We operate a fleet of small inspection robots and repair them ourselves. Every arm and leg joint needs a planetary geared servo actuator: motor, gearing, position sensing and drive electronics in one compact unit. Joint failures are our largest repair cost. Electronics fail most often, so a technician must be able to change them at the bench without opening the gears.

The robots fold onto rests before power is cut, and home every joint at start-up. They work indoors and in dusty plant rooms, with occasional splashes. Commands come by CAN or RS-485. The links are already drilled, so their bolt patterns are fixed.

The maker is a small-drives firm with turning, milling, gear cutting, presswork, coil winding and board assembly. Its regular suppliers do casting, forging, moulding, sintering, sheet work, heat treatment, grinding and plating.

| Need | Target or limit |
|---|---|
| Volume | 1,500 a year |
| Torque | 3.12 N m rated, 8.01 N m peak for 1 s |
| Top speed, no load | 97 rpm at 24 V |
| Supply | 24 V, 40.8 W rated; 12 to 40 V accepted |
| Load on output | 300 N across, 75 N along the axis toward the housing, 5 N m tilting at its face |
| Backlash | at most 20 arcmin |
| Envelope | 50 mm diameter, 45 mm long |
| Mass | at most 220 g |
| Fixed link, front | six M2.5 screws on 41 mm |
| Moving link | six M2.5 screws on 25 mm |
| Flat rear bracket | six M2 screws on 41.5 mm |
| Ambient | 0 to 40 °C, rated torque held on an aluminium link |
| Protection | IP54 |
| Electronics exchange | 15 minutes, hand tools |
| Purchase price | at most €250 |

# The design

**What the joint has to carry**

The worst output load is 300 N acting 16.7 mm ahead of the output face, which makes the 5 N m of tilt. Peak torque is 8.01 N m. The bolt circle on 41 mm already takes most of the 50 mm diameter, so I settle on a 45 mm housing. All torque must then be made inside a bore of about 42 mm.

**Where the torque comes from**

| Option | At the brief's limits | Result |
|---|---|---|
| One 9:1 stage, longer motor | needs 0.89 N m at the rotor, so four times the stack and about three times the copper loss | too hot |
| One 36:1 stage | a 12-tooth sun needs a 420-tooth ring; at module 0.3 that is 126 mm | does not fit |
| Two stages, 6:1 and 6:1 | a 36 mm last ring leaves a 7.2 mm sun; contact stress about 1,070 MPa | works, but loads the teeth more |
| Two stages, 9:1 then 4:1 | a 12 mm last sun; contact stress 912 MPa | chosen |

The total is 36:1. The rotor gives 8.01 / 36 = 0.22 N m at peak and turns at 97 × 36 = 3,492 rpm.

For the motor I compare an inner and an outer rotor in the same 42 mm bore. With the same 8.5 mm deep stator, an inner rotor has its air gap at 12.5 mm radius, and an outer rotor at 17.5 mm. Torque goes with the radius squared, so the inner rotor gives about half. The outer rotor wins.

**Does the motor reach speed and torque at 24 V?**

- Each 1.4 mm tooth in the 4.9 mm stack carries 13.7 µWb at 2.0 T. The teeth run saturated.
- Flux linkage a phase: 8 coils × 33 turns × 0.95 × 13.7 µWb = 3.4 mWb.
- Voltage constant: 3.4 mWb × 11 pole pairs × √3 = 0.065 V s/rad. This gives 24 V at 3,492 rpm, with no margin. Near top speed the driver therefore weakens the field. That costs extra current, which still has to be measured.
- Torque at 1.7 A phase amplitude: 1.5 × 11 × 3.4 mWb × 1.7 A = 0.095 N m, against 0.087 N m needed. About 10 % is left for losses. At 4.54 A the same sum gives 0.255 N m against 0.223, less what further saturation takes, which has to be measured.
- Copper loss: 1.5 × 1.7² × 1.475 ohm = 6.4 W rated, and 46 W at 4.54 A, when cold; at 110 °C it is a third more. The 6 g of copper then warms by about 20 K a second, so the driver allows the peak for 2 s. A thermistor on a coil makes it reduce current from 110 °C.

**What the teeth bear, and where aluminium may be enough**

At peak each output planet pin carries 8.01 / (3 × 0.012) = 222 N, and each mesh half of that. Sun against planet gives 912 MPa over the 5 mm face, so suns and planets are case hardened, which allows about 1,500 MPa. The planet against the output ring gives about 530 MPa, which 42CrMo4 as supplied can take, up to about 700 MPa.

In the first stage a mesh carries only 35 N. Its ring sees about 220 MPa, so I choose hard-anodised 7075, which saves about 9 g over steel. Its tooth roots see about 4 × 35 / (3.3 × 0.3) = 141 MPa, close to the 160 MPa that bare 7075 endures. An endurance run must show that they last, or the ring becomes steel.

The sun shaft and first carrier hang in one bearing at the front end. They float between their planets, which so share the load. Two 684 bearings in each output planet bear 450 N standing, twice the pin load.

**Keeping the tilt out of the gears**

A single row of balls 4 mm wide has no span to resist 5 N m, and the teeth would take the rest. A crossed-roller bearing would do it alone, but the price rules it out. I use two standard 6706 bearings, one on each side of the output planets, 11.1 mm apart. The 300 N then loads the rear one with 300 × 20.47 / 11.1 = 553 N and the front one with 853 N. The cage that closes the planets carries the rear bearing, and the first carrier turns inside it, so no length is lost.

**Pieces and how they are made**

At 1,500 a year a casting die would weigh on the price, and the bearing seats would still need turning. The housing is therefore turned. Only the laminations, 21,000 a year, earn a die.

| Pieces | Material | Process and what it asks |
|---|---|---|
| Barrel, front ring | 7075-T6 | turned from tube; behind the front bearing, the barrel's bores widen toward the rear |
| Rear cap, driver cover | 6061-T6 | turned and milled |
| Output flange, planet cage | 7075-T6 | turned and milled; flange seats in one chucking |
| Suns with shafts, planets | 16MnCr5 | turned, hobbed, case hardened; only the seats ground |
| Output ring gear | 42CrMo4 | broached through, then bored for the rear bearing |
| First ring gear | 7075-T6 | broached wide for its coat |
| First carrier | 42CrMo4 | turned, milled, broached hexagon |
| Output pins | 100Cr6 | turned, hardened, ground |
| Retainer; partition | stainless 304; 5052 | laser cut |
| Rotor hub; yoke; magnet holder | 6061-T6; S235; brass C360 | turned |
| Laminations | M270-35A | stamped |
| Driver board, terminal ring | FR4 | etched and soldered |

Bearings, magnets, screws, first-stage pins, circlip, shim and connectors are bought.

**Electronics that come off alone**

The driver lies in the rear cap under a low cover, and its encoder chip faces a magnet on the rotor shaft 0.8 mm away. Soldered motor leads would make an exchange slow, so the winding ends in a potted plug and the board pushes onto it. Two contacts a phase carry 8 A, against 4.54 A at peak. Supply and bus cables plug in from the side between the rear lugs. No cable passes through the joint, so none twists. The cover stops 0.1 mm below the lugs, so a flat bracket bears on the lugs alone.

Round the cover, a gap of (38 − 37.8) / 2 = 0.1 mm leads to the board's rim, and the cables enter by three windows 2.1 mm high. Left open, these would let in dust and splashes. Silicone closes them all and peels off at an exchange. It is an alkoxy-curing one made for electronics, since other kinds can attack copper in a closed space.

**Assembly and repair**

1. Press the output ring gear into the barrel. Slide the flange in from the front and screw on the front ring.
2. From the rear, add the output planets, the cage, the first stage, its ring gear and the grease partition.
3. Slide in the complete motor and fit six radial screws.
4. Push on the driver, fit the cover and calibrate the encoder. Run silicone round the cover, keeping it below the lugs' ends. Once the robot's cables are in, fill the three windows too.

Four screws free the driver and six more free the motor. The gear end has pressed and bonded joints, so it is exchanged whole.

**Verdict on each target**

| Target | Verdict |
|---|---|
| 1,500 a year | not shown; the processes suit it, but machine hours have to be set against the maker's capacity |
| 3.12 / 8.01 N m | to be tested; about 10 % margin for losses at rated torque; peak allowed for 2 s |
| 97 rpm | just missed by the sum; no voltage margin is left for the friction current, and what the weakened field gains is still to be measured; the coils must go from 33 turns to about 31 of thicker wire, which needs 22.5 V and 6 % more current |
| 24 V, 40.8 W; 12 to 40 V | to be tested; the supply is rated 24 × 1.7 = 40.8 W, the board for 12 to 40 V |
| CAN or RS-485 | not shown; both reach the five-way socket, but of the board's chips only the encoder is in the model yet |
| 300 N, 75 N, 5 N m | to be tested; 853 N on the front bearing, against a static rating of about 950 N that its supplier must confirm |
| 20 arcmin | to be tested; teeth give 6.6 + 3.2 = 9.8, bearings and pins an estimated 4.8 |
| 50 × 45 mm | met without the brake: 45.2 mm over the side screws' heads, 40.3 mm long |
| 220 g | to be tested by weighing; the pieces add up to an estimated 194 g |
| Three bolt patterns | met: six M2.5 on 41 mm, six M2.5 on 25 mm, six M2 on 41.5 mm |
| Rated torque at 40 °C | to be tested on a link; in still air without one, the estimated rise of 85 to 110 K forces the current down |
| IP54 | to be tested with dust and splashes; at the front, the bearings' seals keep them out; at the rear, silicone closes the 0.1 mm gap round the cover and the cable windows; the seam between barrel and rear cap still needs a bead |
| 15-minute exchange | to be tested; four screws and push-on plugs, then calibration and fresh silicone; this hardens in about a day, and until then the joint isn't proof against dust and splashes; whether the robots can wait has to be asked, or a gasket must replace it |
| €250 | not costed; quotes and work times have to be added up before release; served by standard bearings, turned housings and unground teeth |

An unpowered joint sinks. If a driver fails with the arm raised, it can come down on a hand, which I can't accept. Holding the arm without power is a need that is missed. I do accept that the encoder reading repeats every 360 / 36 = 10° of output, so the joint must be homed.

The model below still lacks a spring-applied brake on the rotor, and can't be released without it. The brake must hold at least 3.12 / 36 = 0.087 N m. Whether it fits the 4.7 mm and 26 g left (17 g if the first ring gear becomes steel), and its price, have to be worked out.

design.py (build123d, millimetres) builds the pieces and their assembly, and ends with product, the parts list, where each made piece names the folder of its shop programs. Its other words: bodies: what moves as one, the first standing still; joins: how the copies of a body hold; joints: a tree, each at 0 in the pose drawn; flexible: thin and springy; couples: gears, screws, belts and cables; cables: drawn only; order: each copy with the way it comes from, and how far; show: about six seconds of the product at work; stands: false if it is held, hung or bolted down; mounted: what a wall, door or bench holds; planet: wheels on a carrier; in_place: wound, tied or threaded where it sits; carries: the load of its use; yearly: how many are made in a year; spec: the ratings, loads, sizes and flows of such a product; drives: what moves each axis; tools: tool points with their payload; tolerances: datums, sizes and fits that matter, by piece. Part 1 of 2:

FILE: design.py
"""A depth is measured along the centre line from the mounting face toward the rear, and is the z of most single pieces on that line."""
import math
from collections import namedtuple

from build123d import *


# ---- Ratings: N m, rpm, N, V, A, ohm between two phases
RATED_TORQUE, PEAK_TORQUE, TOP_RPM, RADIAL_LOAD, AXIAL_LOAD = 3.12, 8.01, 97, 300, 75
TILTING_MOMENT = 5  # at the flange face
VOLTS, RATED_AMPS, PEAK_AMPS, WINDING_OHMS = 24, 1.7, 4.54, 2.95

# ---- Standard parts
Bearing = namedtuple("Bearing", "bore outside width inner_land outer_land flange flange_t", defaults=(0, 0))
Screw = namedtuple("Screw", "d length head clear recess key cone", defaults=(0,))
Socket = namedtuple("Socket", "r angle body ahead ways pitch")
Gear = namedtuple("Gear", "module teeth shift thinning internal coat", defaults=(False, 0))

OUTPUT_BEARING = Bearing(30, 37, 4, 32, 35.2)  # 6706-2RS, one on each side of the output planets
CENTRE_BEARING = Bearing(6, 10, 3, 7.2, 8.9, 11.2, 0.6)  # MF106-2RS
PLANET_BEARING = Bearing(4, 9, 2.5, 5.2, 7.6)  # open 684: a pair bears 450 N standing, twice a pin's load at peak torque
FIRST_BEARING = Bearing(3, 7, 3, 4.3, 6)  # 683ZZ
ROTOR_BEARING = Bearing(3, 7, 3, 4.3, 6, 8.1, 0.8)  # F683-2RS
PITCH = {1.6: 0.35, 2: 0.4, 2.5: 0.45}
# cone: the theoretical diameter of a countersunk head, and of its ISO 15065 countersink
RING_SCREW = Screw(2, 5, 3.8, 2.2, "hexalobe", 1.75, 4.4)  # ISO 14581
RADIAL_SCREW = Screw(2, 4, 4, 2.2, "hexagon", 1.3, 4.4)  # DIN 7991
FLANGE_SCREW = Screw(2.5, 12, 4.7, 2.7, "hexalobe", 2.4, 5.5)  # ISO 14581
RETAINER_SCREW = Screw(1.6, 4.5, 3, 1.8, "cross", 1.7)  # JCIS 10-70 wafer head
PARTITION_SCREW = Screw(1.6, 4, 3, 1.8, "cross", 1.7, 3.6)  # ISO 7046
COVER_SCREW = RING_SCREW._replace(length=8)
HEAD_SUNK, WAFER_H = 0.1, 0.5
SHIM, SHIM_RIM, SHIM_PLAY = 0.2, 0.4, 0.1
CLIP_T, CLIP_GROOVE_D, CLIP_GROOVE_W = 0.7, 5.7, 0.8  # DIN 471-6
CLIP_BACK, CLIP_LUG, CLIP_LUG_W, CLIP_HOLE, CLIP_GAP = 1.3, 2.7, 3.8, 1.2, 0.5

# ---- Edges and fits
SEAM, EDGE, LEAD = 0.15, 0.2, 0.3
SLIP, GLUE, BOND, PRESS, LIGHT_PRESS = 0.04, 0.05, 0.02, 0.03, 0.015  # on the diameter; BOND is filled by retaining compound
SEAT, SLIDE, GRIP = 0.006, 0.006, 0.01  # a tight (k5, m5) and a sliding (g6) seat under an inner ring, N6 round a small outer ring
OUTPUT_JOURNAL, OUTPUT_SEAT = OUTPUT_BEARING.bore + SEAT, OUTPUT_BEARING.outside + BOND  # k5 and H7: only the inner rings are tight
JOURNAL_LIMITS = [-0.007, 0.008]  # under and over the flange's journal, which is fine turned
PLANET_GRIP, PILOT_PRESS = 0.014, 0.024  # these fits alone keep the planets on their bearings, and the first carrier on its shaft
NIP = 0.03  # by which the front ring and the cage clamp the front bearing's rings
DRILL_POINT = 140
NOSE = 0.3  # a raised hub that touches only an inner ring

# ---- Gears: (1 + 112 / 14) x (1 + 90 / 30) = 36
PLANETS = 3
PRESSURE_ANGLE = 20
THINNING2, THINNING1 = 0.01, 0.015  # off each tooth of the suns and planets; the planets' bearings add their play to the backlash
RING_THINNING2, RING_THINNING1 = 0.016, 0.025  # the ring gears can't float, and keep more
SUN2, PLANET2, RING2 = Gear(0.4, 30, 0, THINNING2), Gear(0.4, 30, 0, THINNING2), Gear(0.4, 90, 0, RING_THINNING2, True)
SUN1, PLANET1, RING1 = Gear(0.3, 14, 0.3, THINNING1), Gear(0.3, 49, -0.3, THINNING1), Gear(0.3, 112, -0.3, RING_THINNING1, True, 0.025)
FACE2, FACE1 = 2 * PLANET_BEARING.width, 3.3
ORBIT2 = SUN2.module * (SUN2.teeth + PLANET2.teeth) / 2
ORBIT1 = SUN1.module * (SUN1.teeth + PLANET1.teeth) / 2
RATIO2, RATIO1 = 1 + RING2.teeth / SUN2.teeth, 1 + RING1.teeth / SUN1.teeth

# ---- Housing
DIAMETER = 45
RING_BACK, BARREL_BACK, RIM_BACK, LUG_TOP = 2, 34, 37, 40
RING_BORE = 34
HOLES = 6  # of each kind round the housing and the flange
RING_SCREW_R, MOUNT_R, MOUNT_ANGLE = 20, 20.5, 30
MOUNT_THREAD, MOUNT_DEPTH = 2.5, 4  # wholly in the barrel
MOUNT_CLEAR = 2.7  # the front ring is drilled clear, since the shop can't tap it together with the barrel
RING_THREAD_DEPTH = RING_SCREW.length + HEAD_SUNK - RING_BACK + 2 * PITCH[RING_SCREW.d]
RADIAL_AT = 31.5
LUG_W = 4
LUG_R, LUG_THREAD, LUG_THREAD_DEPTH = 20.75, 2, 3.5  # for a flat rear bracket
MOTOR_BORE, RING1_SEAT, RING2_SEAT = 42, 41.6, 39.6

# ---- Output flange and cage
FLANGE_FACE, FLANGE_D, FLANGE_EDGE = -0.3, 33, 0.4
BEARING_AT = 1.5  # both front bearings, and the floor of the recess
BEARING_BACK = BEARING_AT + OUTPUT_BEARING.width
FLANGE_BACK = 6.6  # the journal runs on behind the bearing, and centres the cage
RECESS_D = 13
LINK_R, LINK_ANGLE, LINK_THREAD, LINK_DEPTH = 12.5, 30, 2.5, 4.5
POST_ANGLE = 180 / PLANETS
RETAINER_R, RETAINER_ANGLE, RETAINER_BORE_D, RETAINER_BORE_DEPTH = 8, -30, 3.5, 1.3
CENTRE_BACK = BEARING_AT + CENTRE_BEARING.width
RETAINER_AT, RETAINER_RECESS_D = CENTRE_BACK - CENTRE_BEARING.flange_t, CENTRE_BEARING.flange + 0.4
RETAINER_T, RETAINER_HUB_R, RETAINER_END_R, RETAINER_HOLE, RETAINER_PLAY = 1.6, 6.5, 2.1, 9, 0.2
PIN2_SEAT, PIN2_D, PIN2_AT, PIN2_BACK = PLANET_BEARING.bore + SEAT, PLANET_BEARING.bore - SLIDE, 0.1, 14.1
PIN2_HOLE, PIN2_SLIP_HOLE = 3.99, 4.02  # the pins are tight in the flange only
PLANET2_AT, PLANET_LIP, PLANET_LIP_D, PLANET_FLOAT = 7.3, 0.4, 10.6, 0.1
PLANET2_BACK, PLANET_BORE = PLANET2_AT + FACE2, PLANET_BEARING.outside - PLANET_GRIP
CAGE_PLATE = PLANET2_BACK + NOSE  # and the rear output bearing
CAGE_BOSS_AT, CAGE_BACK = PLANET2_BACK + PLANET_FLOAT, CAGE_PLATE + OUTPUT_BEARING.width
CAGE_D, CAGE_BORE, CAGE_PLATE_T, CAGE_SKIRT_BORE, POCKET_D = 31.8, 17, 1.8, 28.4, 13.8
CAGE_PILOT, POCKET_FLOOR = OUTPUT_JOURNAL + BOND, CAGE_PLATE + EDGE
RING2_AT, RING2_TEETH_BACK, RING2_PILOT = PLANET2_AT - 0.2, PLANET2_BACK + 0.2, 2  # knurled between the pilot and the teeth's end

# ---- Sun shaft and first stage
# The sun shaft and the first carrier hang in the centre bearing alone: they float between their planets, which so share the load.
SHAFT_END, SHAFT_BORE, SHAFT_BORE_DEPTH = -0.1, 3, 12
CLIP_SEAT = BEARING_AT - SHIM  # a shim lifts the circlip's lugs off the outer ring and the flange
SHOULDER_D, PILOT_D, PILOT_L = 10.6, 9, 1.7  # the shoulder squares the carrier and the pilot centres it
HEX_AF, HEX_BLANK_D, HEX_END_D, HEX_LEAD = 7, 8.2, 6.4, 0.5  # the hexagon enters before the pilot, cone in cone
HEX_AT = CAGE_PLATE + PILOT_L
CARRIER_D, CARRIER_T, CARRIER_HUB_D, CARRIER_HOLE = 25.6, 2, 13, 6.8
CARRIER_WINDOW_D, CARRIER_WINDOW_R = 4.5, 9.2
CARRIER_AT = CAGE_PLATE + CAGE_PLATE_T + NOSE
CARRIER_BACK = CARRIER_AT + CARRIER_T
PIN1_L, PIN1_HOLE = 5, 2.99
PLANET1_AT = CAGE_BACK + NOSE
PARTITION_AT = PLANET1_AT + FACE1 + 0.3
RING1_AT, RING1_PILOT = CAGE_BACK + 0.1, 1.5  # knurled behind the pilot
RING1_W = PARTITION_AT - RING1_AT
PARTITION_D, PARTITION_T, PARTITION_HOLE, PARTITION_SCREW_R = 41.8, 1.2, 8, 18.7
PARTITION_SCREWS = 3

# ---- Motor
STATOR_D, STATOR_BORE, SLOTS, POLES = 35, 18, 24, 22
LAMINATIONS, LAMINATION_T = 14, 0.35
TOOTH_W, SLOT_FOOT, SLOT_HEAD, SHOE_R, SLOT_MOUTH, SLOT_CORNER = 1.4, 11, 16.5, 16.9, 1.2, 0.2
COAT, COAT_BORE, COAT_D = 0.1, 20.4, 34.4  # the stack's epoxy, masked at the seat and the air gap
WIRE, COIL_SIDE, COIL_HEAD, COIL_FROM, COIL_TO, LINKS_R, LINKS_H = 0.25, 0.7, 1, 11.4, 16.3, 10.4, 1.6
STACK_AT, STACK_H = 24.4, LAMINATIONS * LAMINATION_T
STACK_BACK = STACK_AT + STACK_H
AIR_GAP, MAGNET_L, MAGNET_W, MAGNET_SLOT, FINGER_H = 0.25, 5, 4.2, 4.3, 1.2
MAGNET_AT = STACK_AT - EDGE
YOKE_D, YOKE_BORE, YOKE_AT, YOKE_BACK = 40, 38, 22.7, 29.4
SUN1_AT, HUB_NOSE_AT, HUB_AT, HUB_T = PLANET1_AT + 0.1, 20.8, 22, 1
HUB_BORE, HUB_NOSE_D, HUB_BOSS_D, HUB_RIM_BORE = 3.5, 7, 9, 35.6
HUB_SEAT, ROTOR_JOURNAL, ROTOR_NOSE_D = HUB_BORE + 0.012, ROTOR_BEARING.bore - SLIDE, ROTOR_BEARING.inner_land + 0.4  # a knurl carries the torque
HUB_WINDOWS, HUB_WINDOW_D, HUB_WINDOW_R = 6, 6, 11.5
REAR_BEARING_BACK = 30.6
HOLDER_D, HOLDER_BORE, HOLDER_BACK = 7.6, ROTOR_BEARING.bore + GLUE, 33.6
SENSE_D, SENSE_T, SENSE_AT = 6, 2, 32.1  # encoder magnet
ROTOR_END = SENSE_AT - 0.1

# ---- Rear cap, driver and cover; places on the two boards are in their own frame, whose +X points at BOARD_ANGLE
SPIGOT_AT, SPIGOT_BORE, WALL_AT, WALL_BACK = 29.8, 36, 32.6, 33.6
STATOR_SHOULDER_D, CAP_COUNTERBORE, CAP_RECESS_D, CAP_POCKET_D = 20, 8.6, 38, 36.4  # the board lies on the ledge between the last two
BOARD_D, BOARD_T, BOARD_ANGLE = 37.6, 1.2, 270
BOARD_AT = RIM_BACK - BOARD_T
BOARD_SCREW_R, BOARD_SCREW_ANGLES, BOSS_D, BOSS_FILLET = 16, (30, 150, 210, 330), 5, 2.2
COVER_D, COVER_BORE, COVER_T, COVER_EDGE, WINDOW_PLAY = 37.8, 36, 0.8, 0.5, 0.2
COVER_TOP = LUG_TOP - 0.1  # a flat bracket, or the bench, bears on the lugs alone
POWER_SOCKET = Socket(13.1, 0, (7, 8, 2), 0.7, 2, 2)  # Molex Pico-Lock 205338-0002
BUS_SOCKET = Socket(14.4, 300, (4.3, 7.8, 1.9), 0.85, 5, 1)  # JST SM05B-SHLS-TF
SENSOR_SOCKET = Socket(14.3, 60, (4.3, 8.8, 1.9), 0.85, 6, 1)  # JST SM06B-SHLS-TF, for the optional output encoder
SOCKETS = (POWER_SOCKET, BUS_SOCKET, SENSOR_SOCKET)
ENCODER_BODY = (3, 3, 0.9)  # MA730
PLUG_X, PLUG_PITCH, PLUG_GRID, PLUG_PIN, PLUG_HOLE = -15, 2, (2, 4), 0.5, 0.8  # Samtec TMM-104 in CLT-104: two contacts a phase, two for the thermistor
PLUG_BODY, PLUG_POST, PLUG_SOCKET_H, PLUG_SLOT, PLUG_SLOT_CORNER = (4, 8, 1.5), 2, 2.1, (4.2, 9.8), 1.1
TERMINAL_D, TERMINAL_BORE, TERMINAL_T, TERMINAL_TAB, TERMINAL_CORNER = 30, 20.3, 0.8, (17.3, 9.4), 1.5
TERMINAL_AT = STACK_BACK + LINKS_H
PHASE_ENDS = [(-11.7, y) for y in (3, -1, -3)]
NTC_R, NTC_ANGLE, NTC_BODY = 13.2, 150, (0.8, 1.6, LINKS_H - COIL_HEAD)  # on the head of a coil

OUTPUT_ANGLE = 19
SHAFT_ANGLE = 180 / SUN2.teeth + RATIO2 * OUTPUT_ANGLE
ROTOR_ANGLE = RATIO1 * SHAFT_ANGLE
CLIP_ANGLE = -15

R = DIAMETER / 2
BASE = (Align.CENTER, Align.CENTER, Align.MIN)
TOP = (Align.CENTER, Align.CENTER, Align.MAX)


def polar(r, angle):
    return r * math.cos(math.radians(angle)), r * math.sin(math.radians(angle))


def spaced(count, first=0):
    return [first + 360 * k / count for k in range(count)]


def chamfered(corners):
    """The points of an outline of (diameter, z) or (diameter, z, chamfer)."""
    points = []
    for k, (d, z, *size) in enumerate(corners):
        if not size:
            points.append((d, z))
            continue
        for other in (corners[k - 1], corners[(k + 1) % len(corners)]):
            share = size[0] / math.hypot((other[0] - d) / 2, other[1] - z)
            points.append((d + (other[0] - d) * share, z + (other[1] - z) * share))
    return points


def half_section(corners):
    """The sketch that is revolved into a round piece."""
    with BuildSketch(Plane.XZ) as sketch:
        with BuildLine():
            Polyline([(d / 2, z) for d, z in chamfered(corners)], close=True)
        make_face()
    return sketch.sketch


def face_at(z, rear=False):
    """A plane to drill from: toward the rear, or from the rear forward."""
    return Plane((0, 0, z), x_dir=(1, 0, 0), z_dir=(0, 0, 1 if rear else -1))


def head_bore(screw):
    return math.ceil(screw.head)


def head_rim(screw):
    """How deep the plain bore round a sunk head goes, before its cone begins."""
    return HEAD_SUNK + (screw.cone - head_bore(screw)) / 2


def drilled_depth(d, depth):
    """How deep the full core diameter goes under a blind thread."""
    return depth + 1.6 * PITCH[d]


def point_h(d):
    return d / 2 / math.tan(math.radians(DRILL_POINT / 2))


def stepped_hole(steps):
    """A hole of (diameter, depth) steps at each present location."""
    outline = [(0, 0, 0), *[(0, d / 2, -depth) for d, depth in steps], (0, 0, -steps[-1][1])]
    BasePartObject(Solid.revolve(Face(Wire.make_polygon(list(dict.fromkeys(outline)))), 360, Axis.Z), mode=Mode.SUBTRACT)


def tapped(d, depth, edge=0):
    """A blind thread over its core hole and the drill's point."""
    core, floor = d - PITCH[d], drilled_depth(d, depth)
    stepped_hole([(d + 2 * edge, 0), (d, edge), (d, depth), (core, depth), (core, floor), (0, floor + point_h(core))])


def countersunk(screw, depth):
    """A clearance hole whose countersink lies so deep that the largest head stays under the face."""
    bore, rim = head_bore(screw), head_rim(screw)
    stepped_hole([(bore, 0), (bore, rim), (screw.clear, rim + (bore - screw.clear) / 2), (screw.clear, depth)])


def tip_d(gear):
    return gear.module * (gear.teeth + 2 * gear.shift + (-2 if gear.internal else 2))


def root_d(gear):
    return gear.module * (gear.teeth + 2 * gear.shift + (2.4 if gear.internal else -2.5))


def flank(gear, r):
    """The angle from the middle of a tooth gap to its involute flank, at radius r."""
    alpha = math.radians(PRESSURE_ANGLE)
    pressure = math.acos(min(1, gear.module * gear.teeth / 2 * math.cos(alpha) / r))
    half = (math.pi / 2 + 2 * gear.shift * math.tan(alpha)) / gear.teeth + math.tan(alpha) - alpha - math.tan(pressure) + pressure
    return math.degrees((half if gear.internal else math.pi / gear.teeth - half) + (gear.thinning + gear.coat) / (gear.module * gear.teeth))


def tooth_gaps(gear, z):
    """All gaps of a wheel. On +X a ring gear has a gap, any other wheel a tooth."""
    root, mouth = root_d(gear) / 2, tip_d(gear) / 2 + (-0.03 if gear.internal else 0.03)
    foot = max(root, gear.module * gear.teeth / 2 * math.cos(math.radians(PRESSURE_ANGLE)))
    with BuildSketch() as gap:
        with BuildLine():
            for side in (1, -1):
                ThreePointArc([polar(r, side * flank(gear, r)) for r in (foot, (foot + mouth) / 2, mouth)])
                if foot > root:
                    Line(polar(root, side * flank(gear, foot)), polar(foot, side * flank(gear, foot)))
            for r in (root, mouth):
                ThreePointArc(polar(r, flank(gear, r)), (r, 0), polar(r, -flank(gear, r)))
        make_face()
    with BuildSketch(Plane.XY.offset(z)) as gaps:
        with PolarLocations(0, gear.teeth, 0 if gear.internal else 180 / gear.teeth):
            add(gap.sketch)
    return gaps.sketch


def lozenge(grow, z):
    """The outline of the bearing retainer, and of its pocket."""
    hub, end = RETAINER_HUB_R + grow, RETAINER_END_R + grow
    lean = math.degrees(math.acos((hub - end) / RETAINER_R))
    x, y = polar(end, lean)
    with BuildSketch(Plane.XY.offset(z).rotated((0, 0, RETAINER_ANGLE))) as sketch:
        with BuildLine():
            ThreePointArc((RETAINER_R + x, -y), (RETAINER_R + end, 0), (RETAINER_R + x, y))
            for side in (1, -1):
                Line((RETAINER_R + x, side * y), polar(hub, side * lean))
                RadiusArc(polar(hub, side * lean), (0, side * hub), -side * hub)
            mirror(about=Plane.YZ)
        make_face()
    return sketch.sketch


def bossed_pocket(d, z):
    """The room on either side of the board: a round pocket that leaves a boss for each screw."""
    with BuildSketch(Plane.XY.offset(z)) as sketch:
        Circle(d / 2)
        with Locations([Rot(0, 0, BOARD_ANGLE + a) * Pos(BOARD_SCREW_R, 0) for a in BOARD_SCREW_ANGLES]):
            Circle(BOSS_D / 2, mode=Mode.SUBTRACT)
        fillet([v for v in sketch.vertices() if min(math.dist((v.X, v.Y), boss) for boss in BOARD_SCREWS) < BOSS_D], BOSS_FILLET)
    return sketch.sketch


def window_w(socket):
    return socket.body[1] + 2 * WINDOW_PLAY


def plug_slot(z):
    """The way of the motor plug through the rear wall."""
    with BuildSketch(Plane.XY.offset(z).rotated((0, 0, BOARD_ANGLE))) as sketch, Locations((PLUG_X, 0)):
        RectangleRounded(*PLUG_SLOT, PLUG_SLOT_CORNER)
    return sketch.sketch


BOARD_SCREWS = [polar(BOARD_SCREW_R, BOARD_ANGLE + a) for a in BOARD_SCREW_ANGLES]

# ---- Half sections of the round pieces: from the front end of the bore outward, to the rear, and back along the bore
FRONT_RING = [(RING_BORE, 0, EDGE), (DIAMETER, 0, EDGE), (DIAMETER, RING_BACK, SEAM), (OUTPUT_BEARING.outside + SLIP, RING_BACK, EDGE),
              (OUTPUT_BEARING.outside + SLIP, BEARING_AT + NIP), (OUTPUT_BEARING.outer_land, BEARING_AT + NIP), (RING_BORE, BEARING_AT - LEAD)]
BARREL = [(OUTPUT_SEAT, RING_BACK, LEAD), (DIAMETER, RING_BACK, SEAM), (DIAMETER, BARREL_BACK, SEAM), (MOTOR_BORE, BARREL_BACK, LEAD),
          (MOTOR_BORE, PARTITION_AT), (RING1_SEAT, PARTITION_AT - 2 * LEAD), (RING1_SEAT, RING1_AT), (RING2_SEAT, RING1_AT, LEAD),
          (RING2_SEAT, RING2_AT, EDGE), (OUTPUT_BEARING.outer_land, RING2_AT, EDGE), (OUTPUT_BEARING.outer_land, BEARING_BACK), (OUTPUT_SEAT, BEARING_BACK)]
REAR_CAP = [(CAP_COUNTERBORE, STACK_AT, EDGE), (STATOR_BORE - GLUE, STACK_AT, LEAD), (STATOR_BORE - GLUE, STACK_BACK), (STATOR_SHOULDER_D, STACK_BACK, LEAD),
            (STATOR_SHOULDER_D, WALL_AT), (SPIGOT_BORE, WALL_AT), (SPIGOT_BORE, SPIGOT_AT), (MOTOR_BORE - SLIP, SPIGOT_AT, LEAD),
            (MOTOR_BORE - SLIP, BARREL_BACK), (DIAMETER, BARREL_BACK, SEAM), (DIAMETER, LUG_TOP), (CAP_RECESS_D, LUG_TOP, LEAD),
            (CAP_RECESS_D, BOARD_AT), (CAP_COUNTERBORE, BOARD_AT), (CAP_COUNTERBORE, REAR_BEARING_BACK - ROTOR_BEARING.flange_t),
            (ROTOR_BEARING.outside - GRIP, REAR_BEARING_BACK - ROTOR_BEARING.flange_t, EDGE), (ROTOR_BEARING.outside - GRIP, STACK_AT + ROTOR_BEARING.flange_t, EDGE),
            (CAP_COUNTERBORE, STACK_AT + ROTOR_BEARING.flange_t)]
COVER = [(0, RIM_BACK), (COVER_D, RIM_BACK, SEAM), (COVER_D, COVER_TOP, COVER_EDGE), (0, COVER_TOP)]
FLANGE = [(RECESS_D, FLANGE_FACE, EDGE), (FLANGE_D, FLANGE_FACE, FLANGE_EDGE), (FLANGE_D, BEARING_AT - LEAD), (OUTPUT_BEARING.inner_land, BEARING_AT),
          (OUTPUT_JOURNAL, BEARING_AT), (OUTPUT_JOURNAL, FLANGE_BACK - LEAD), (OUTPUT_JOURNAL - 2 * LEAD, FLANGE_BACK), (RETAINER_RECESS_D, FLANGE_BACK),
          (RETAINER_RECESS_D, RETAINER_AT), (CENTRE_BEARING.outside + GRIP, RETAINER_AT, EDGE),
          (CENTRE_BEARING.outside + GRIP, BEARING_AT), (RECESS_D, BEARING_AT)]
CAGE = [(CAGE_PILOT, BEARING_BACK - NIP, EDGE), (CAGE_D, BEARING_BACK - NIP), (CAGE_D, CAGE_PLATE), (OUTPUT_JOURNAL, CAGE_PLATE), (OUTPUT_JOURNAL, CAGE_BACK, LEAD),
        (CAGE_SKIRT_BORE, CAGE_BACK), (CAGE_SKIRT_BORE, CAGE_PLATE + CAGE_PLATE_T), (CAGE_BORE, CAGE_PLATE + CAGE_PLATE_T), (CAGE_BORE, FLANGE_BACK), (CAGE_PILOT, FLANGE_BACK)]
OUTPUT_PIN = [(0, PIN2_AT), (PIN2_SEAT, PIN2_AT, EDGE), (PIN2_SEAT, FLANGE_BACK), (PLANET_BEARING.inner_land, FLANGE_BACK), (PLANET_BEARING.inner_land, PLANET2_AT),
              (PIN2_D, PLANET2_AT), (PIN2_D, PIN2_BACK, LEAD), (0, PIN2_BACK)]
OUTPUT_PLANET = [(PLANET_BEARING.outer_land, -PLANET_LIP), (PLANET_LIP_D, -PLANET_LIP), (PLANET_LIP_D, 0), (tip_d(PLANET2), 0, EDGE), (tip_d(PLANET2), FACE2, EDGE),
                 (PLANET_BORE, FACE2, LEAD), (PLANET_BORE, 0), (PLANET_BEARING.outer_land, 0)]
OUTPUT_RING = [(tip_d(RING2), RING2_AT, EDGE), (RING2_SEAT + PRESS, RING2_AT, LEAD), (RING2_SEAT + PRESS, CAGE_BACK, EDGE), (OUTPUT_SEAT, CAGE_BACK, LEAD),
               (OUTPUT_SEAT, RING2_TEETH_BACK), (tip_d(RING2), RING2_TEETH_BACK, EDGE)]
SUN_SHAFT = [(0, SHAFT_END), (CENTRE_BEARING.bore + SEAT, SHAFT_END, SEAM), (CENTRE_BEARING.bore + SEAT, CENTRE_BACK), (CENTRE_BEARING.inner_land, CENTRE_BACK),
             (CENTRE_BEARING.inner_land, PLANET2_AT), (tip_d(SUN2), PLANET2_AT, EDGE), (tip_d(SUN2), PLANET2_BACK, EDGE), (SHOULDER_D, PLANET2_BACK),
             (SHOULDER_D, CAGE_PLATE), (PILOT_D + PILOT_PRESS, CAGE_PLATE), (PILOT_D + PILOT_PRESS, HEX_AT, EDGE), (HEX_BLANK_D, HEX_AT),
             (HEX_BLANK_D, CARRIER_BACK - HEX_LEAD), (HEX_END_D, CARRIER_BACK), (0, CARRIER_BACK)]
CARRIER = [(PILOT_D, CAGE_PLATE, LEAD), (CARRIER_HUB_D, CAGE_PLATE, EDGE), (CARRIER_HUB_D, CARRIER_AT), (CARRIER_D, CARRIER_AT, EDGE), (CARRIER_D, CARRIER_BACK),
           (CARRIER_HOLE, CARRIER_BACK), (CARRIER_HOLE, HEX_AT + 0.1 + HEX_LEAD), (PILOT_D, HEX_AT + 0.1)]
FIRST_PLANET = [(FIRST_BEARING.outside - PLANET_GRIP, 0, EDGE), (tip_d(PLANET1), 0, EDGE), (tip_d(PLANET1), FACE1, EDGE), (FIRST_BEARING.outer_land, FACE1),
                (FIRST_BEARING.outer_land, FIRST_BEARING.width), (FIRST_BEARING.outside - PLANET_GRIP, FIRST_BEARING.width)]
FIRST_RING = [(tip_d(RING1), RING1_AT, EDGE), (RING1_SEAT + PRESS, RING1_AT, LEAD), (RING1_SEAT + PRESS, PARTITION_AT, EDGE), (tip_d(RING1), PARTITION_AT, EDGE)]
ROTOR_SHAFT = [(0, SUN1_AT), (tip_d(SUN1), SUN1_AT, LEAD), (tip_d(SUN1), HUB_NOSE_AT), (HUB_SEAT, HUB_NOSE_AT), (HUB_SEAT, STACK_AT - 2 * LEAD),
               (ROTOR_JOURNAL, STACK_AT - LEAD), (ROTOR_JOURNAL, ROTOR_END, EDGE), (0, ROTOR_END)]
ROTOR_HUB = [(HUB_BORE, HUB_NOSE_AT, EDGE), (HUB_NOSE_D, HUB_NOSE_AT, EDGE), (HUB_NOSE_D, HUB_AT), (YOKE_D, HUB_AT, EDGE), (YOKE_D, YOKE_AT),
             (YOKE_BORE - SLIP, YOKE_AT), (YOKE_BORE - SLIP, MAGNET_AT + FINGER_H, LEAD), (HUB_RIM_BORE, MAGNET_AT + FINGER_H), (HUB_RIM_BORE, HUB_AT + HUB_T),
             (HUB_BOSS_D, HUB_AT + HUB_T), (HUB_BOSS_D, MAGNET_AT), (ROTOR_NOSE_D, MAGNET_AT), (ROTOR_NOSE_D, STACK_AT), (HUB_BORE, STACK_AT)]
YOKE = [(YOKE_BORE, YOKE_AT, EDGE), (YOKE_D, YOKE_AT, EDGE), (YOKE_D, YOKE_BACK, EDGE), (YOKE_BORE, YOKE_BACK, EDGE)]
HOLDER = [(HOLDER_BORE, REAR_BEARING_BACK, EDGE), (ROTOR_NOSE_D, REAR_BEARING_BACK), (ROTOR_NOSE_D, REAR_BEARING_BACK + NOSE),
          (HOLDER_D, REAR_BEARING_BACK + NOSE, EDGE), (HOLDER_D, HOLDER_BACK, EDGE), (SENSE_D + GLUE, HOLDER_BACK, EDGE), (SENSE_D + GLUE, SENSE_AT), (HOLDER_BORE, SENSE_AT)]


# ---- Housing
def make_front_ring():
    with BuildPart() as ring:
        revolve(half_section(FRONT_RING), Axis.Z)
        with Locations(face_at(0)):
            with PolarLocations(RING_SCREW_R, HOLES):
                countersunk(RING_SCREW, RING_BACK)
            with PolarLocations(MOUNT_R, HOLES, MOUNT_ANGLE):
                Hole(MOUNT_CLEAR / 2)
    return ring.part


def make_barrel():
    with BuildPart() as barrel:
        revolve(half_section(BARREL), Axis.Z)
        with Locations(face_at(RING_BACK)):
            with PolarLocations(RING_SCREW_R, HOLES):
                tapped(RING_SCREW.d, RING_THREAD_DEPTH)
            with PolarLocations(MOUNT_R, HOLES, MOUNT_ANGLE):
                tapped(MOUNT_THREAD, MOUNT_DEPTH)
        with PolarLocations(R + EDGE, HOLES), Locations(Location((0, 0, RADIAL_AT), (0, 90, 0))):
            mouth, clear = RADIAL_SCREW.cone + 2 * EDGE, RADIAL_SCREW.clear
            stepped_hole([(mouth, 0), (clear, (mouth - clear) / 2), (clear, DIAMETER - MOTOR_BORE)])
    return barrel.part


def make_rear_cap():
    with BuildPart() as cap:
        revolve(half_section(REAR_CAP), Axis.Z)
        with BuildSketch(Plane.XY.offset(RIM_BACK)):  # the gaps between the lugs
            Circle(R + 1)
            with PolarLocations(R, HOLES):
                Rectangle(R, LUG_W, mode=Mode.SUBTRACT)
        extrude(amount=LUG_TOP - RIM_BACK, mode=Mode.SUBTRACT)
        extrude(bossed_pocket(CAP_POCKET_D, WALL_BACK), BOARD_AT - WALL_BACK, dir=(0, 0, 1), mode=Mode.SUBTRACT)
        extrude(plug_slot(WALL_AT), WALL_BACK - WALL_AT, dir=(0, 0, 1), mode=Mode.SUBTRACT)
        with Locations(face_at(LUG_TOP, rear=True)), PolarLocations(LUG_R, HOLES):
            tapped(LUG_THREAD, LUG_THREAD_DEPTH)
        with Locations(face_at(BOARD_AT, rear=True)), Locations(BOARD_SCREWS):
            Hole(COVER_SCREW.d / 2, BOARD_AT - WALL_AT + 1)
        with PolarLocations(MOTOR_BORE / 2, HOLES), Locations(Location((0, 0, RADIAL_AT), (0, 90, 0))):
            Hole(RADIAL_SCREW.d / 2, 4)
    return cap.part


def make_driver_cover():  # stands on the board's rim between the lugs, with a window for each socket
    room = COVER_TOP - COVER_T - RIM_BACK
    with BuildPart() as cover:
        revolve(half_section(COVER), Axis.Z)
        extrude(bossed_pocket(COVER_BORE, RIM_BACK), room, dir=(0, 0, 1), mode=Mode.SUBTRACT)
        with BuildSketch(Plane.XY.offset(RIM_BACK)):
            for s in SOCKETS:
                with Locations(Rot(0, 0, BOARD_ANGLE + s.angle) * Pos(COVER_D / 2, 0)):
                    Rectangle(COVER_D / 2, window_w(s))
        extrude(amount=room, mode=Mode.SUBTRACT)
        with Locations(face_at(COVER_TOP, rear=True)), Locations(BOARD_SCREWS):
            countersunk(COVER_SCREW, COVER_TOP - RIM_BACK)
    return cover.part


# ---- Output stage
def make_output_flange():
    with BuildPart() as flange:
        revolve(half_section(FLANGE), Axis.Z)
        extrude(lozenge(RETAINER_PLAY, RETAINER_AT), FLANGE_BACK - RETAINER_AT, dir=(0, 0, 1), mode=Mode.SUBTRACT)
        with Locations(face_at(FLANGE_FACE)):
            with PolarLocations(ORBIT2, PLANETS):
                CounterSinkHole(PIN2_HOLE / 2, PIN2_HOLE / 2 + SEAM, counter_sink_angle=90)
            with PolarLocations(ORBIT2, PLANETS, POST_ANGLE):
                countersunk(FLANGE_SCREW, FLANGE_BACK - FLANGE_FACE)
            with PolarLocations(LINK_R, HOLES, LINK_ANGLE):
                tapped(LINK_THREAD, LINK_DEPTH, SEAM)
            with PolarLocations(RETAINER_R, 2, -RETAINER_ANGLE):
                CounterBoreHole(RETAINER_SCREW.clear / 2, RETAINER_BORE_D / 2, RETAINER_BORE_DEPTH)
        with Locations(face_at(FLANGE_BACK, rear=True)), PolarLocations(ORBIT2, PLANETS):
            CounterSinkHole(PIN2_HOLE / 2, PIN2_HOLE / 2 + LEAD, depth=1, counter_sink_angle=90)
    return flange.part


def make_bearing_retainer():
    with BuildPart() as plate:
        extrude(lozenge(0, 0), RETAINER_T, dir=(0, 0, 1))
        with Locations(face_at(0)):
            CounterBoreHole(RETAINER_HOLE / 2, RETAINER_RECESS_D / 2, CENTRE_BEARING.flange_t)
        with PolarLocations(RETAINER_R, 2, RETAINER_ANGLE):
            Hole(RETAINER_SCREW.d / 2)
    return plate.part


def make_planet_cage():
    with BuildPart() as cage:
        revolve(half_section(CAGE), Axis.Z)
        with BuildSketch(Plane.XY.offset(POCKET_FLOOR)), PolarLocations(ORBIT2, PLANETS):
            Circle(POCKET_D / 2)
        extrude(amount=-POCKET_FLOOR, mode=Mode.SUBTRACT)
        with Locations((0, 0, POCKET_FLOOR)), PolarLocations(ORBIT2, PLANETS):  # a boss for each planet's inner rings
            Cylinder(PLANET_BEARING.inner_land / 2, POCKET_FLOOR - CAGE_BOSS_AT, align=TOP)
        with Locations(face_at(CAGE_BOSS_AT)):
            with PolarLocations(ORBIT2, PLANETS):
                CounterSinkHole(PIN2_SLIP_HOLE / 2, PIN2_SLIP_HOLE / 2 + LEAD, counter_sink_angle=90)
            with PolarLocations(ORBIT2, PLANETS, POST_ANGLE):
                Hole(FLANGE_SCREW.d / 2)
    return cage.part


def make_output_ring_gear():  # with the seat of the rear output bearing
    with BuildPart() as ring:
        revolve(half_section(OUTPUT_RING), Axis.Z)
        extrude(tooth_gaps(RING2, RING2_AT), RING2_TEETH_BACK - RING2_AT, dir=(0, 0, 1), mode=Mode.SUBTRACT)
    return ring.part


def make_output_pin():  # its collar stops on the flange and bears the planet's inner rings
    with BuildPart() as pin:
        revolve(half_section(OUTPUT_PIN), Axis.Z)
    return pin.part


def make_output_planet():
    with BuildPart() as planet:
        revolve(half_section(OUTPUT_PLANET), Axis.Z)
        extrude(tooth_gaps(PLANET2, 0), FACE2, dir=(0, 0, 1), mode=Mode.SUBTRACT)
    return planet.part


def make_sun_shaft():
    with BuildPart() as shaft:
        revolve(half_section(SUN_SHAFT), Axis.Z)
        extrude(tooth_gaps(SUN2, PLANET2_AT), FACE2, dir=(0, 0, 1), mode=Mode.SUBTRACT)
        with BuildSketch(Plane.XY.offset(CLIP_SEAT)):  # circlip groove
            Circle(CENTRE_BEARING.bore)
            Circle(CLIP_GROOVE_D / 2, mode=Mode.SUBTRACT)
        extrude(amount=-CLIP_GROOVE_W, mode=Mode.SUBTRACT)
        with BuildSketch(Plane.XY.offset(HEX_AT)):  # the hexagon that drives it
            Circle(HEX_AF)
            RegularPolygon((HEX_AF + LIGHT_PRESS) / 2, 6, major_radius=False, mode=Mode.SUBTRACT)
        extrude(amount=CARRIER_BACK - HEX_AT, mode=Mode.SUBTRACT)
        with Locations(face_at(SHAFT_END)):
            stepped_hole([(SHAFT_BORE, 0), (SHAFT_BORE, SHAFT_BORE_DEPTH), (0, SHAFT_BORE_DEPTH + point_h(SHAFT_BORE))])
    return shaft.part


# ---- First stage
def make_first_carrier():
    with BuildPart() as carrier:
        revolve(half_section(CARRIER), Axis.Z)
        with BuildSketch(Plane.XY.offset(HEX_AT)):
            RegularPolygon(HEX_AF / 2, 6, major_radius=False)
        extrude(amount=CARRIER_BACK - HEX_AT, mode=Mode.SUBTRACT)
        with Locations((0, 0, CARRIER_BACK)), PolarLocations(ORBIT1, PLANETS):  # a boss for each planet's inner ring
            Cylinder(FIRST_BEARING.inner_land / 2, PLANET1_AT - CARRIER_BACK, align=BASE)
        with Locations(face_at(PLANET1_AT, rear=True)):
            with PolarLocations(ORBIT1, PLANETS):
                CounterSinkHole(PIN1_HOLE / 2, PIN1_HOLE / 2 + LEAD, counter_sink_angle=90)
            with PolarLocations(CARRIER_WINDOW_R, PLANETS, POST_ANGLE):
                Hole(CARRIER_WINDOW_D / 2)
    return carrier.part


def make_first_planet():
    with BuildPart() as planet:
        revolve(half_section(FIRST_PLANET), Axis.Z)
        extrude(tooth_gaps(PLANET1, 0), FACE1, dir=(0, 0, 1), mode=Mode.SUBTRACT)
    return planet.part


def make_first_ring_gear():
    with BuildPart() as ring:
        revolve(half_section(FIRST_RING), Axis.Z)
        extrude(tooth_gaps(RING1, RING1_AT), RING1_W, dir=(0, 0, 1), mode=Mode.SUBTRACT)
        with Locations((0, 0, PARTITION_AT)), PolarLocations(PARTITION_SCREW_R, PARTITION_SCREWS):
            Hole(PARTITION_SCREW.d / 2)
    return ring.part


def make_partition():
    with BuildPart() as disc:
        with BuildSketch():
            Circle(PARTITION_D / 2)
            Circle(PARTITION_HOLE / 2, mode=Mode.SUBTRACT)
        extrude(amount=PARTITION_T)
        with Locations((0, 0, PARTITION_T)), PolarLocations(PARTITION_SCREW_R, PARTITION_SCREWS):
            CounterSinkHole(PARTITION_SCREW.clear / 2, PARTITION_SCREW.cone / 2, counter_sink_angle=90)
    return disc.part


# ---- Motor
def make_rotor_shaft():
    with BuildPart() as shaft:
        revolve(half_section(ROTOR_SHAFT), Axis.Z)
        extrude(tooth_gaps(SUN1, SUN1_AT), HUB_NOSE_AT - SUN1_AT, dir=(0, 0, 1), mode=Mode.SUBTRACT)
    return shaft.part


def make_rotor_hub():
    with BuildPart() as hub:
        revolve(half_section(ROTOR_HUB), Axis.Z)
        with Locations((0, 0, HUB_AT)), PolarLocations(HUB_WINDOW_R, HUB_WINDOWS):
            Hole(HUB_WINDOW_D / 2)
        with BuildSketch(Plane.XY.offset(MAGNET_AT)), PolarLocations(YOKE_BORE / 2, POLES):  # the fingers that are left space the magnets
            Rectangle(MAGNET_SLOT, MAGNET_SLOT)
        extrude(amount=FINGER_H, mode=Mode.SUBTRACT)
    return hub.part


def make_rotor_yoke():
    with BuildPart() as yoke:
        revolve(half_section(YOKE), Axis.Z)
    return yoke.part


def make_magnet_holder():
    with BuildPart() as holder:
        revolve(half_section(HOLDER), Axis.Z)
    return holder.part


def slot_outline():
    """One winding slot about +X, between two parallel-sided teeth: (x, y, corner radius)."""
    half = math.radians(180 / SLOTS)
    wall = [(s * math.cos(half) + TOOTH_W / 2 * math.sin(half), s * math.sin(half) - TOOTH_W / 2 * math.cos(half)) for s in (SLOT_FOOT, SLOT_HEAD)]
    side = [*wall, (SHOE_R, SLOT_MOUTH / 2), (STATOR_D / 2 + 1, SLOT_MOUTH / 2)]
    return [(x, -y, SLOT_CORNER) for x, y in side] + [(x, y, SLOT_CORNER) for x, y in reversed(side)]


def slotted_ring(outside, bore, coat=0):
    """The stator's face between two diameters, its slots narrowed by a coat."""
    with BuildSketch() as slot:
        Polygon(*[(x, y) for x, y, _ in slot_outline()], align=None)
        fillet(slot.vertices(), SLOT_CORNER)
        if coat:
            offset(amount=-coat)
    with BuildSketch() as face:
        Circle(outside / 2)
        Circle(bore / 2, mode=Mode.SUBTRACT)
        with PolarLocations(0, SLOTS, 180 / SLOTS):
            add(slot.sketch, mode=Mode.SUBTRACT)
    return face.sketch


def make_lamination():
    with BuildPart() as lamination:
        extrude(slotted_ring(STATOR_D, STATOR_BORE), LAMINATION_T, dir=(0, 0, 1))
    return lamination.part


def make_stator_insulation():  # lines the slots and covers both ends of the bonded stack
    with BuildPart() as coat:
        extrude(Pos(0, 0, -COAT) * slotted_ring(COAT_D, COAT_BORE, COAT), STACK_H + 2 * COAT, dir=(0, 0, 1))
        extrude(slotted_ring(STATOR_D, STATOR_BORE), STACK_H, dir=(0, 0, 1), mode=Mode.SUBTRACT)
    return coat.part


def make_winding():  # 24 coils of 33 turns, and the ring of their links and star point
    with BuildPart() as coil:
        with BuildSketch(Plane.YZ.offset(COIL_FROM)), Locations((0, STACK_H / 2)):
            RectangleRounded(TOOTH_W + 2 * COIL_SIDE, STACK_H + 2 * COIL_HEAD, COIL_HEAD)
            Rectangle(TOOTH_W + 2 * COAT + GLUE, STACK_H + 2 * COAT, mode=Mode.SUBTRACT)
        extrude(amount=COIL_TO - COIL_FROM)
    with BuildPart() as winding:
        with BuildSketch(Plane.XY.offset(STACK_H + 2 * COAT)):
            Circle(COIL_FROM + 0.4)
            Circle(LINKS_R, mode=Mode.SUBTRACT)
        extrude(amount=LINKS_H - 2 * COAT)
        with PolarLocations(0, SLOTS):
            add(coil.part)
    return winding.part


def make_rotor_magnet():
    with BuildPart() as magnet:
        with BuildSketch():
            Circle((YOKE_BORE - GLUE) / 2)
            Circle(STATOR_D / 2 + AIR_GAP, mode=Mode.SUBTRACT)
            Rectangle(YOKE_BORE, MAGNET_W, align=(Align.MIN, Align.CENTER), mode=Mode.INTERSECT)
        extrude(amount=MAGNET_L)
    return magnet.part


def make_encoder_magnet():
    with BuildPart() as magnet:
        Cylinder(SENSE_D / 2, SENSE_T, align=BASE)
        chamfer(magnet.edges().filter_by(GeomType.CIRCLE), EDGE)
    return magnet.part


def terminal_outline():
    """A ring with a tab for the plug."""
    with BuildSketch() as sketch:
        Circle(TERMINAL_D / 2)
        Rectangle(*TERMINAL_TAB, align=(Align.MAX, Align.CENTER))
        fillet([v for v in sketch.vertices() if v.X < 0 and abs(v.Y) > 1], TERMINAL_CORNER)
        Circle(TERMINAL_BORE / 2, mode=Mode.SUBTRACT)
    return sketch.sketch


def make_terminal_ring():  # takes the winding's ends, its thermistor and the motor plug
    with BuildPart() as ring:
        extrude(terminal_outline(), TERMINAL_T, dir=(0, 0, 1))
        with Locations((PLUG_X, 0)), GridLocations(PLUG_PITCH, PLUG_PITCH, *PLUG_GRID):
            Hole(PLUG_HOLE / 2)
        with Locations(PHASE_ENDS):
            Hole(PLUG_HOLE / 2)
    return ring.part


def make_thermistor():
    with BuildPart() as chip:
        Box(*NTC_BODY, align=TOP)
    return chip.part


def make_motor_plug():
    with BuildPart() as plug:
        Box(*PLUG_BODY, align=BASE)
        with Locations((0, 0, -TERMINAL_T - EDGE)), GridLocations(PLUG_PITCH, PLUG_PITCH, *PLUG_GRID):
            Box(PLUG_PIN, PLUG_PIN, TERMINAL_T + EDGE + PLUG_BODY[2] + PLUG_POST, align=BASE)
        chamfer(plug.edges().group_by(Axis.Z)[-1], SEAM)
    return plug.part


# ---- Driver
def make_driver_board():
    with BuildPart() as board:
        Cylinder(BOARD_D / 2, BOARD_T, align=BASE)
        with Locations([polar(BOARD_SCREW_R, a) for a in BOARD_SCREW_ANGLES]):
            Hole(COVER_SCREW.clear / 2)
        with Locations((PLUG_X, 0)), GridLocations(PLUG_PITCH, PLUG_PITCH, *PLUG_GRID):
            Hole(PLUG_HOLE / 2)
    return board.part


def make_motor_socket():  # under the board; a funnel leads each pin in
    with BuildPart() as socket:
        Box(*PLUG_BODY[:2], PLUG_SOCKET_H, align=TOP)
        with GridLocations(PLUG_PITCH, PLUG_PITCH, *PLUG_GRID):
            Box(PLUG_PIN, PLUG_PIN, BOARD_T + EDGE, align=BASE)
        with BuildSketch(Plane.XY.offset(-PLUG_SOCKET_H)), GridLocations(PLUG_PITCH, PLUG_PITCH, *PLUG_GRID):
            Rectangle(PLUG_PIN, PLUG_PIN)
        extrude(amount=PLUG_SOCKET_H - NOSE, mode=Mode.SUBTRACT)
        chamfer([e for mouth in socket.faces().sort_by(Axis.Z)[0].inner_wires() for e in mouth.edges()], LEAD)
    return socket.part


def make_socket(s):  # its mouth toward +X, plugged from the side between two lugs
    depth, width, height = s.body
    mouth, wall, back = s.ahead + depth / 2, 0.3, 1
    with BuildPart() as socket:
        with Locations((s.ahead, 0, 0)):
            Box(depth, width, height, align=BASE)
        with BuildSketch(Plane.YZ.offset(mouth)), Locations((0, height / 2)):
            Rectangle(s.ways * s.pitch + 1, height - 2 * wall)
            Rectangle(width - 2 * wall, height / 2 - wall, align=(Align.CENTER, Align.MIN))  # the key
        extrude(amount=back - depth, mode=Mode.SUBTRACT)
        with Locations((s.ahead - back, 0, height / 2)), GridLocations(0, s.pitch, 1, s.ways):
            Box(depth - 2 * back, s.pitch / 5, height / 3)
    return socket.part


def make_encoder():
    with BuildPart() as chip:
        Box(*ENCODER_BODY, align=TOP)
    return chip.part


# ---- Standard parts
def make_inner_ring(b):
    with BuildPart() as ring:
        revolve(half_section([(b.bore, 0, 0.15), (b.inner_land, 0), (b.inner_land, b.width), (b.bore, b.width, 0.15)]), Axis.Z)
    return ring.part


def make_outer_ring(b):
    """With its balls and shields. A flange lies at z = 0."""
    gap, sunk = b.inner_land + 0.1, 0.15
    front = [(b.flange, 0), (b.flange, b.flange_t), (b.outside, b.flange_t)] if b.flange else [(b.outside, 0, 0.15)]
    with BuildPart() as ring:
        revolve(half_section([(gap, sunk), (b.outer_land, sunk), (b.outer_land, 0), *front, (b.outside, b.width, 0.15),
                              (b.outer_land, b.width), (b.outer_land, b.width - sunk), (gap, b.width - sunk)]), Axis.Z)
    return ring.part

def make_screw(s):
    """The origin is the top of a countersunk head, and the underside of a wafer head."""
    shank = [(s.d, -s.length, 0.2), (0, -s.length)]
    if s.cone:
        corners = [(0, 0), (s.head, 0), (s.head, (s.head - s.cone) / 2), (s.d, (s.d - s.cone) / 2)]
    else:
        corners = [(0, WAFER_H), (s.head, WAFER_H, 0.15), (s.head, 0), (s.d, 0)]
    with BuildPart() as screw:
        revolve(half_section(corners + shank), Axis.Z)
        with BuildSketch(Plane.XY.offset(corners[0][1])):
            if s.recess == "cross":
                Rectangle(s.key, s.key / 4)
                Rectangle(s.key / 4, s.key)
            elif s.recess == "hexagon":
                RegularPolygon(s.key / 2, 6, major_radius=False)
            else:
                Circle(s.key / 2)
                with PolarLocations(0.56 * s.key, 6):
                    Circle(0.19 * s.key, mode=Mode.SUBTRACT)
        extrude(amount=-s.d / 3, mode=Mode.SUBTRACT)
    return screw.part


def make_first_pin():
    with BuildPart() as pin:
        Cylinder((FIRST_BEARING.bore + SEAT) / 2, PIN1_L, align=BASE)
        chamfer(pin.edges().filter_by(GeomType.CIRCLE), EDGE)
    return pin.part


def make_centre_shim():  # bears on the inner ring only
    with BuildPart() as shim:
        Cylinder((CENTRE_BEARING.inner_land + SHIM_RIM) / 2, SHIM, align=BASE)
        Hole((CENTRE_BEARING.bore + SHIM_PLAY) / 2)
    return shim.part


def make_circlip():
    inside = CLIP_GROOVE_D / 2
    with BuildPart() as clip:
        with BuildSketch() as outline:
            with Locations((-CLIP_BACK / 5, 0)):
                Circle(inside + CLIP_BACK * 4 / 5)
            with Locations((inside, 0)):
                RectangleRounded(2 * CLIP_LUG, CLIP_LUG_W, 0.9)
            Circle(inside, mode=Mode.SUBTRACT)
            Rectangle(2 * inside + CLIP_LUG, CLIP_GAP, align=(Align.MIN, Align.CENTER), mode=Mode.SUBTRACT)
            with Locations((inside + CLIP_LUG / 2, 0)):
                SlotOverall(2 * CLIP_HOLE - 0.2, CLIP_HOLE, rotation=90, mode=Mode.SUBTRACT)
        extrude(amount=CLIP_T)
    return clip.part


# ---- Places
CENTRE_LINE = Location(Plane((0, 0, R), x_dir=(0, 0, 1), z_dir=(1, 0, 0)))
FORWARD = Rot(180, 0, 0)


def at(depth=0, angle=0, r=0, spin=0):
    """A place at that depth, r from the centre line in the direction angle, and turned on by spin."""
    return CENTRE_LINE * Rot(0, 0, angle) * Pos(r, 0, depth) * Rot(0, 0, spin)


def point(depth, angle=0, r=0):
    return [round(v, 4) for v in at(depth, angle, r).position]


PINS2, PINS1 = spaced(PLANETS, OUTPUT_ANGLE), spaced(PLANETS, SHAFT_ANGLE)
SPIN2, SPIN1 = -RING2.teeth / PLANET2.teeth, -RING1.teeth / PLANET1.teeth
OUTPUT_BEARINGS = [at(BEARING_AT), at(CAGE_PLATE)]
PLANET_BEARINGS = [at(depth, a, ORBIT2) for a in PINS2 for depth in (PLANET2_AT, PLANET2_AT + PLANET_BEARING.width)]
ROTOR_BEARINGS = [at(STACK_AT), at(REAR_BEARING_BACK) * FORWARD]
TERMINALS = at(TERMINAL_AT, BOARD_ANGLE)

if __name__ == "__main__":
    ring_screw, radial_screw, flange_screw = make_screw(RING_SCREW), make_screw(RADIAL_SCREW), make_screw(FLANGE_SCREW)
    retainer_screw, partition_screw, cover_screw = make_screw(RETAINER_SCREW), make_screw(PARTITION_SCREW), make_screw(COVER_SCREW)
    output_planet, first_planet, lamination, magnet = make_output_planet(), make_first_planet(), make_lamination(), make_rotor_magnet()
    output_pin, first_pin = make_output_pin(), make_first_pin()
    inner = {b: make_inner_ring(b) for b in (OUTPUT_BEARING, CENTRE_BEARING, PLANET_BEARING, FIRST_BEARING, ROTOR_BEARING)}
    outer = {b: make_outer_ring(b) for b in inner}
    assembly = Compound(children=[
        at() * make_barrel(),  # Barrel-1
        at() * make_front_ring(),  # Front ring-1
        at() * make_rear_cap(),  # Rear cap-1
        *[at(HEAD_SUNK, a, RING_SCREW_R) * FORWARD * ring_screw for a in spaced(HOLES)],  # Ring screw
        *[at(RADIAL_AT, a, R) * Rot(0, 90, 0) * radial_screw for a in spaced(HOLES)],  # Radial screw
        *[place * outer[OUTPUT_BEARING] for place in OUTPUT_BEARINGS],  # Output bearing outer
        *[place * inner[OUTPUT_BEARING] for place in OUTPUT_BEARINGS],  # Output bearing inner
        at() * make_output_ring_gear(),  # Output ring gear-1
        at(0, OUTPUT_ANGLE) * make_output_flange(),  # Output flange-1
        at(0, OUTPUT_ANGLE) * make_planet_cage(),  # Planet cage-1
        *[at(FLANGE_FACE + HEAD_SUNK, a + POST_ANGLE, ORBIT2) * FORWARD * flange_screw for a in PINS2],  # Flange screw
        at(RETAINER_AT, OUTPUT_ANGLE) * make_bearing_retainer(),  # Bearing retainer-1
        *[at(FLANGE_FACE + RETAINER_BORE_DEPTH, a, RETAINER_R) * FORWARD * retainer_screw for a in spaced(2, OUTPUT_ANGLE + RETAINER_ANGLE)],  # Retainer screw
        at(CENTRE_BACK) * FORWARD * outer[CENTRE_BEARING],  # Centre bearing outer-1
        at(CENTRE_BACK) * FORWARD * inner[CENTRE_BEARING],  # Centre bearing inner-1
        *[at(0, a, ORBIT2) * output_pin for a in PINS2],  # Output pin
        *[at(PLANET2_AT, a, ORBIT2, SPIN2 * a) * output_planet for a in PINS2],  # Output planet
        *[place * outer[PLANET_BEARING] for place in PLANET_BEARINGS],  # Planet bearing outer
        *[place * inner[PLANET_BEARING] for place in PLANET_BEARINGS],  # Planet bearing inner
        at(0, SHAFT_ANGLE) * make_sun_shaft(),  # Sun shaft-1
        at(CLIP_SEAT) * make_centre_shim(),  # Centre shim-1
        at(CLIP_SEAT - CLIP_T, CLIP_ANGLE) * make_circlip(),  # Circlip-1
        at(0, SHAFT_ANGLE) * make_first_carrier(),  # First carrier-1
        *[at(CARRIER_AT, a, ORBIT1) * first_pin for a in PINS1],  # First pin
        *[at(PLANET1_AT, a, ORBIT1, SPIN1 * a) * first_planet for a in PINS1],  # First planet
        *[at(PLANET1_AT, a, ORBIT1) * outer[FIRST_BEARING] for a in PINS1],  # First bearing outer
        *[at(PLANET1_AT, a, ORBIT1) * inner[FIRST_BEARING] for a in PINS1],  # First bearing inner
        at() * make_first_ring_gear(),  # First ring gear-1
        at(PARTITION_AT) * make_partition(),  # Partition-1
        *[at(PARTITION_AT + PARTITION_T, a, PARTITION_SCREW_R) * partition_screw for a in spaced(PARTITION_SCREWS)],  # Partition screw
        at(0, ROTOR_ANGLE) * make_rotor_shaft(),  # Rotor shaft-1
        at(0, ROTOR_ANGLE) * make_rotor_hub(),  # Rotor hub-1
        at(0, ROTOR_ANGLE) * make_rotor_yoke(),  # Rotor yoke-1
        *[at(MAGNET_AT, a) * magnet for a in spaced(POLES, ROTOR_ANGLE)],  # Rotor magnet
        *[place * outer[ROTOR_BEARING] for place in ROTOR_BEARINGS],  # Rotor bearing outer
        *[place * inner[ROTOR_BEARING] for place in ROTOR_BEARINGS],  # Rotor bearing inner
        at() * make_magnet_holder(),  # Magnet holder-1
        at(SENSE_AT) * make_encoder_magnet(),  # Encoder magnet-1
        *[at(STACK_AT + k * LAMINATION_T) * lamination for k in range(LAMINATIONS)],  # Lamination
        at(STACK_AT) * make_stator_insulation(),  # Stator insulation-1
        at(STACK_AT) * make_winding(),  # Stator winding-1
        TERMINALS * make_terminal_ring(),  # Terminal ring-1
        at(TERMINAL_AT, BOARD_ANGLE + NTC_ANGLE, NTC_R) * make_thermistor(),  # Thermistor-1
        TERMINALS * Pos(PLUG_X, 0, TERMINAL_T) * make_motor_plug(),  # Motor plug-1
        at(BOARD_AT, BOARD_ANGLE) * make_driver_board(),  # Driver board-1
        at(BOARD_AT, BOARD_ANGLE, PLUG_X) * make_motor_socket(),  # Motor socket-1
        at(RIM_BACK, BOARD_ANGLE + POWER_SOCKET.angle, POWER_SOCKET.r) * make_socket(POWER_SOCKET),  # Power socket-1
        at(RIM_BACK, BOARD_ANGLE + BUS_SOCKET.angle, BUS_SOCKET.r) * make_socket(BUS_SOCKET),  # Bus socket-1
        at(RIM_BACK, BOARD_ANGLE + SENSOR_SOCKET.angle, SENSOR_SOCKET.r) * make_socket(SENSOR_SOCKET),  # Sensor socket-1
        at(BOARD_AT, BOARD_ANGLE) * make_encoder(),  # Encoder-1
        at() * make_driver_cover(),  # Driver cover-1
        *[at(COVER_TOP - HEAD_SUNK, BOARD_ANGLE + a, BOARD_SCREW_R) * cover_screw for a in BOARD_SCREW_ANGLES],  # Cover screw
    ])


# ---- The product
def copies(name, count, first=1):
    return [f"{name}-{k}" for k in range(first, first + count)]


def rings(name, *numbers):
    return [f"{name} {ring}-{k}" for k in numbers or (1,) for ring in ("outer", "inner")]


def made(name, material, finish):
    return {name: {"folder": name.lower().replace(" ", "_"), "material": material, "finish": finish}}


def bearing(name, sold_as, grams):
    return {f"{name} {ring}": {"bought": sold_as, "material": "bearing steel 100Cr6", "finish": "steel", "grams": round(grams * share, 2)} for ring, share in (("outer", 0.65), ("inner", 0.35))}


def screw(name, sold_as, s, finish):
    thread = {"male": True, "d": s.d, "pitch": PITCH[s.d], "from": [0, 0, (s.d - s.cone) / 2 if s.cone else 0], "to": [0, 0, -s.length]}
    return {name: {"bought": f"{sold_as} M{s.d}x{s.length}, with threadlocker", "material": "bolt steel 23MnB4", "finish": finish, "threads": [thread]}}


def hinge(name, on, moves, depth, angle=0, r=0):
    return {"name": name, "type": "hinge", "on": on, "moves": moves, "at": point(depth, angle, r), "axis": [1, 0, 0]}


def put(names, way, travel=20):
    return {"put": [names] if isinstance(names, str) else names, "from": way, "travel": travel}


def group(name, *steps):
    return {"group": name, "steps": list(steps)}


FRONT, REAR = [-1, 0, 0], [1, 0, 0]
AL7075, AL6061 = "aluminium 7075-T6", "aluminium 6061-T6"
CASE_STEEL, TOUGH_STEEL = "case-hardening steel 16MnCr5", "alloy steel 42CrMo4"
BLACK = "#22222a anodised aluminium"
EACH = range(1, PLANETS + 1)
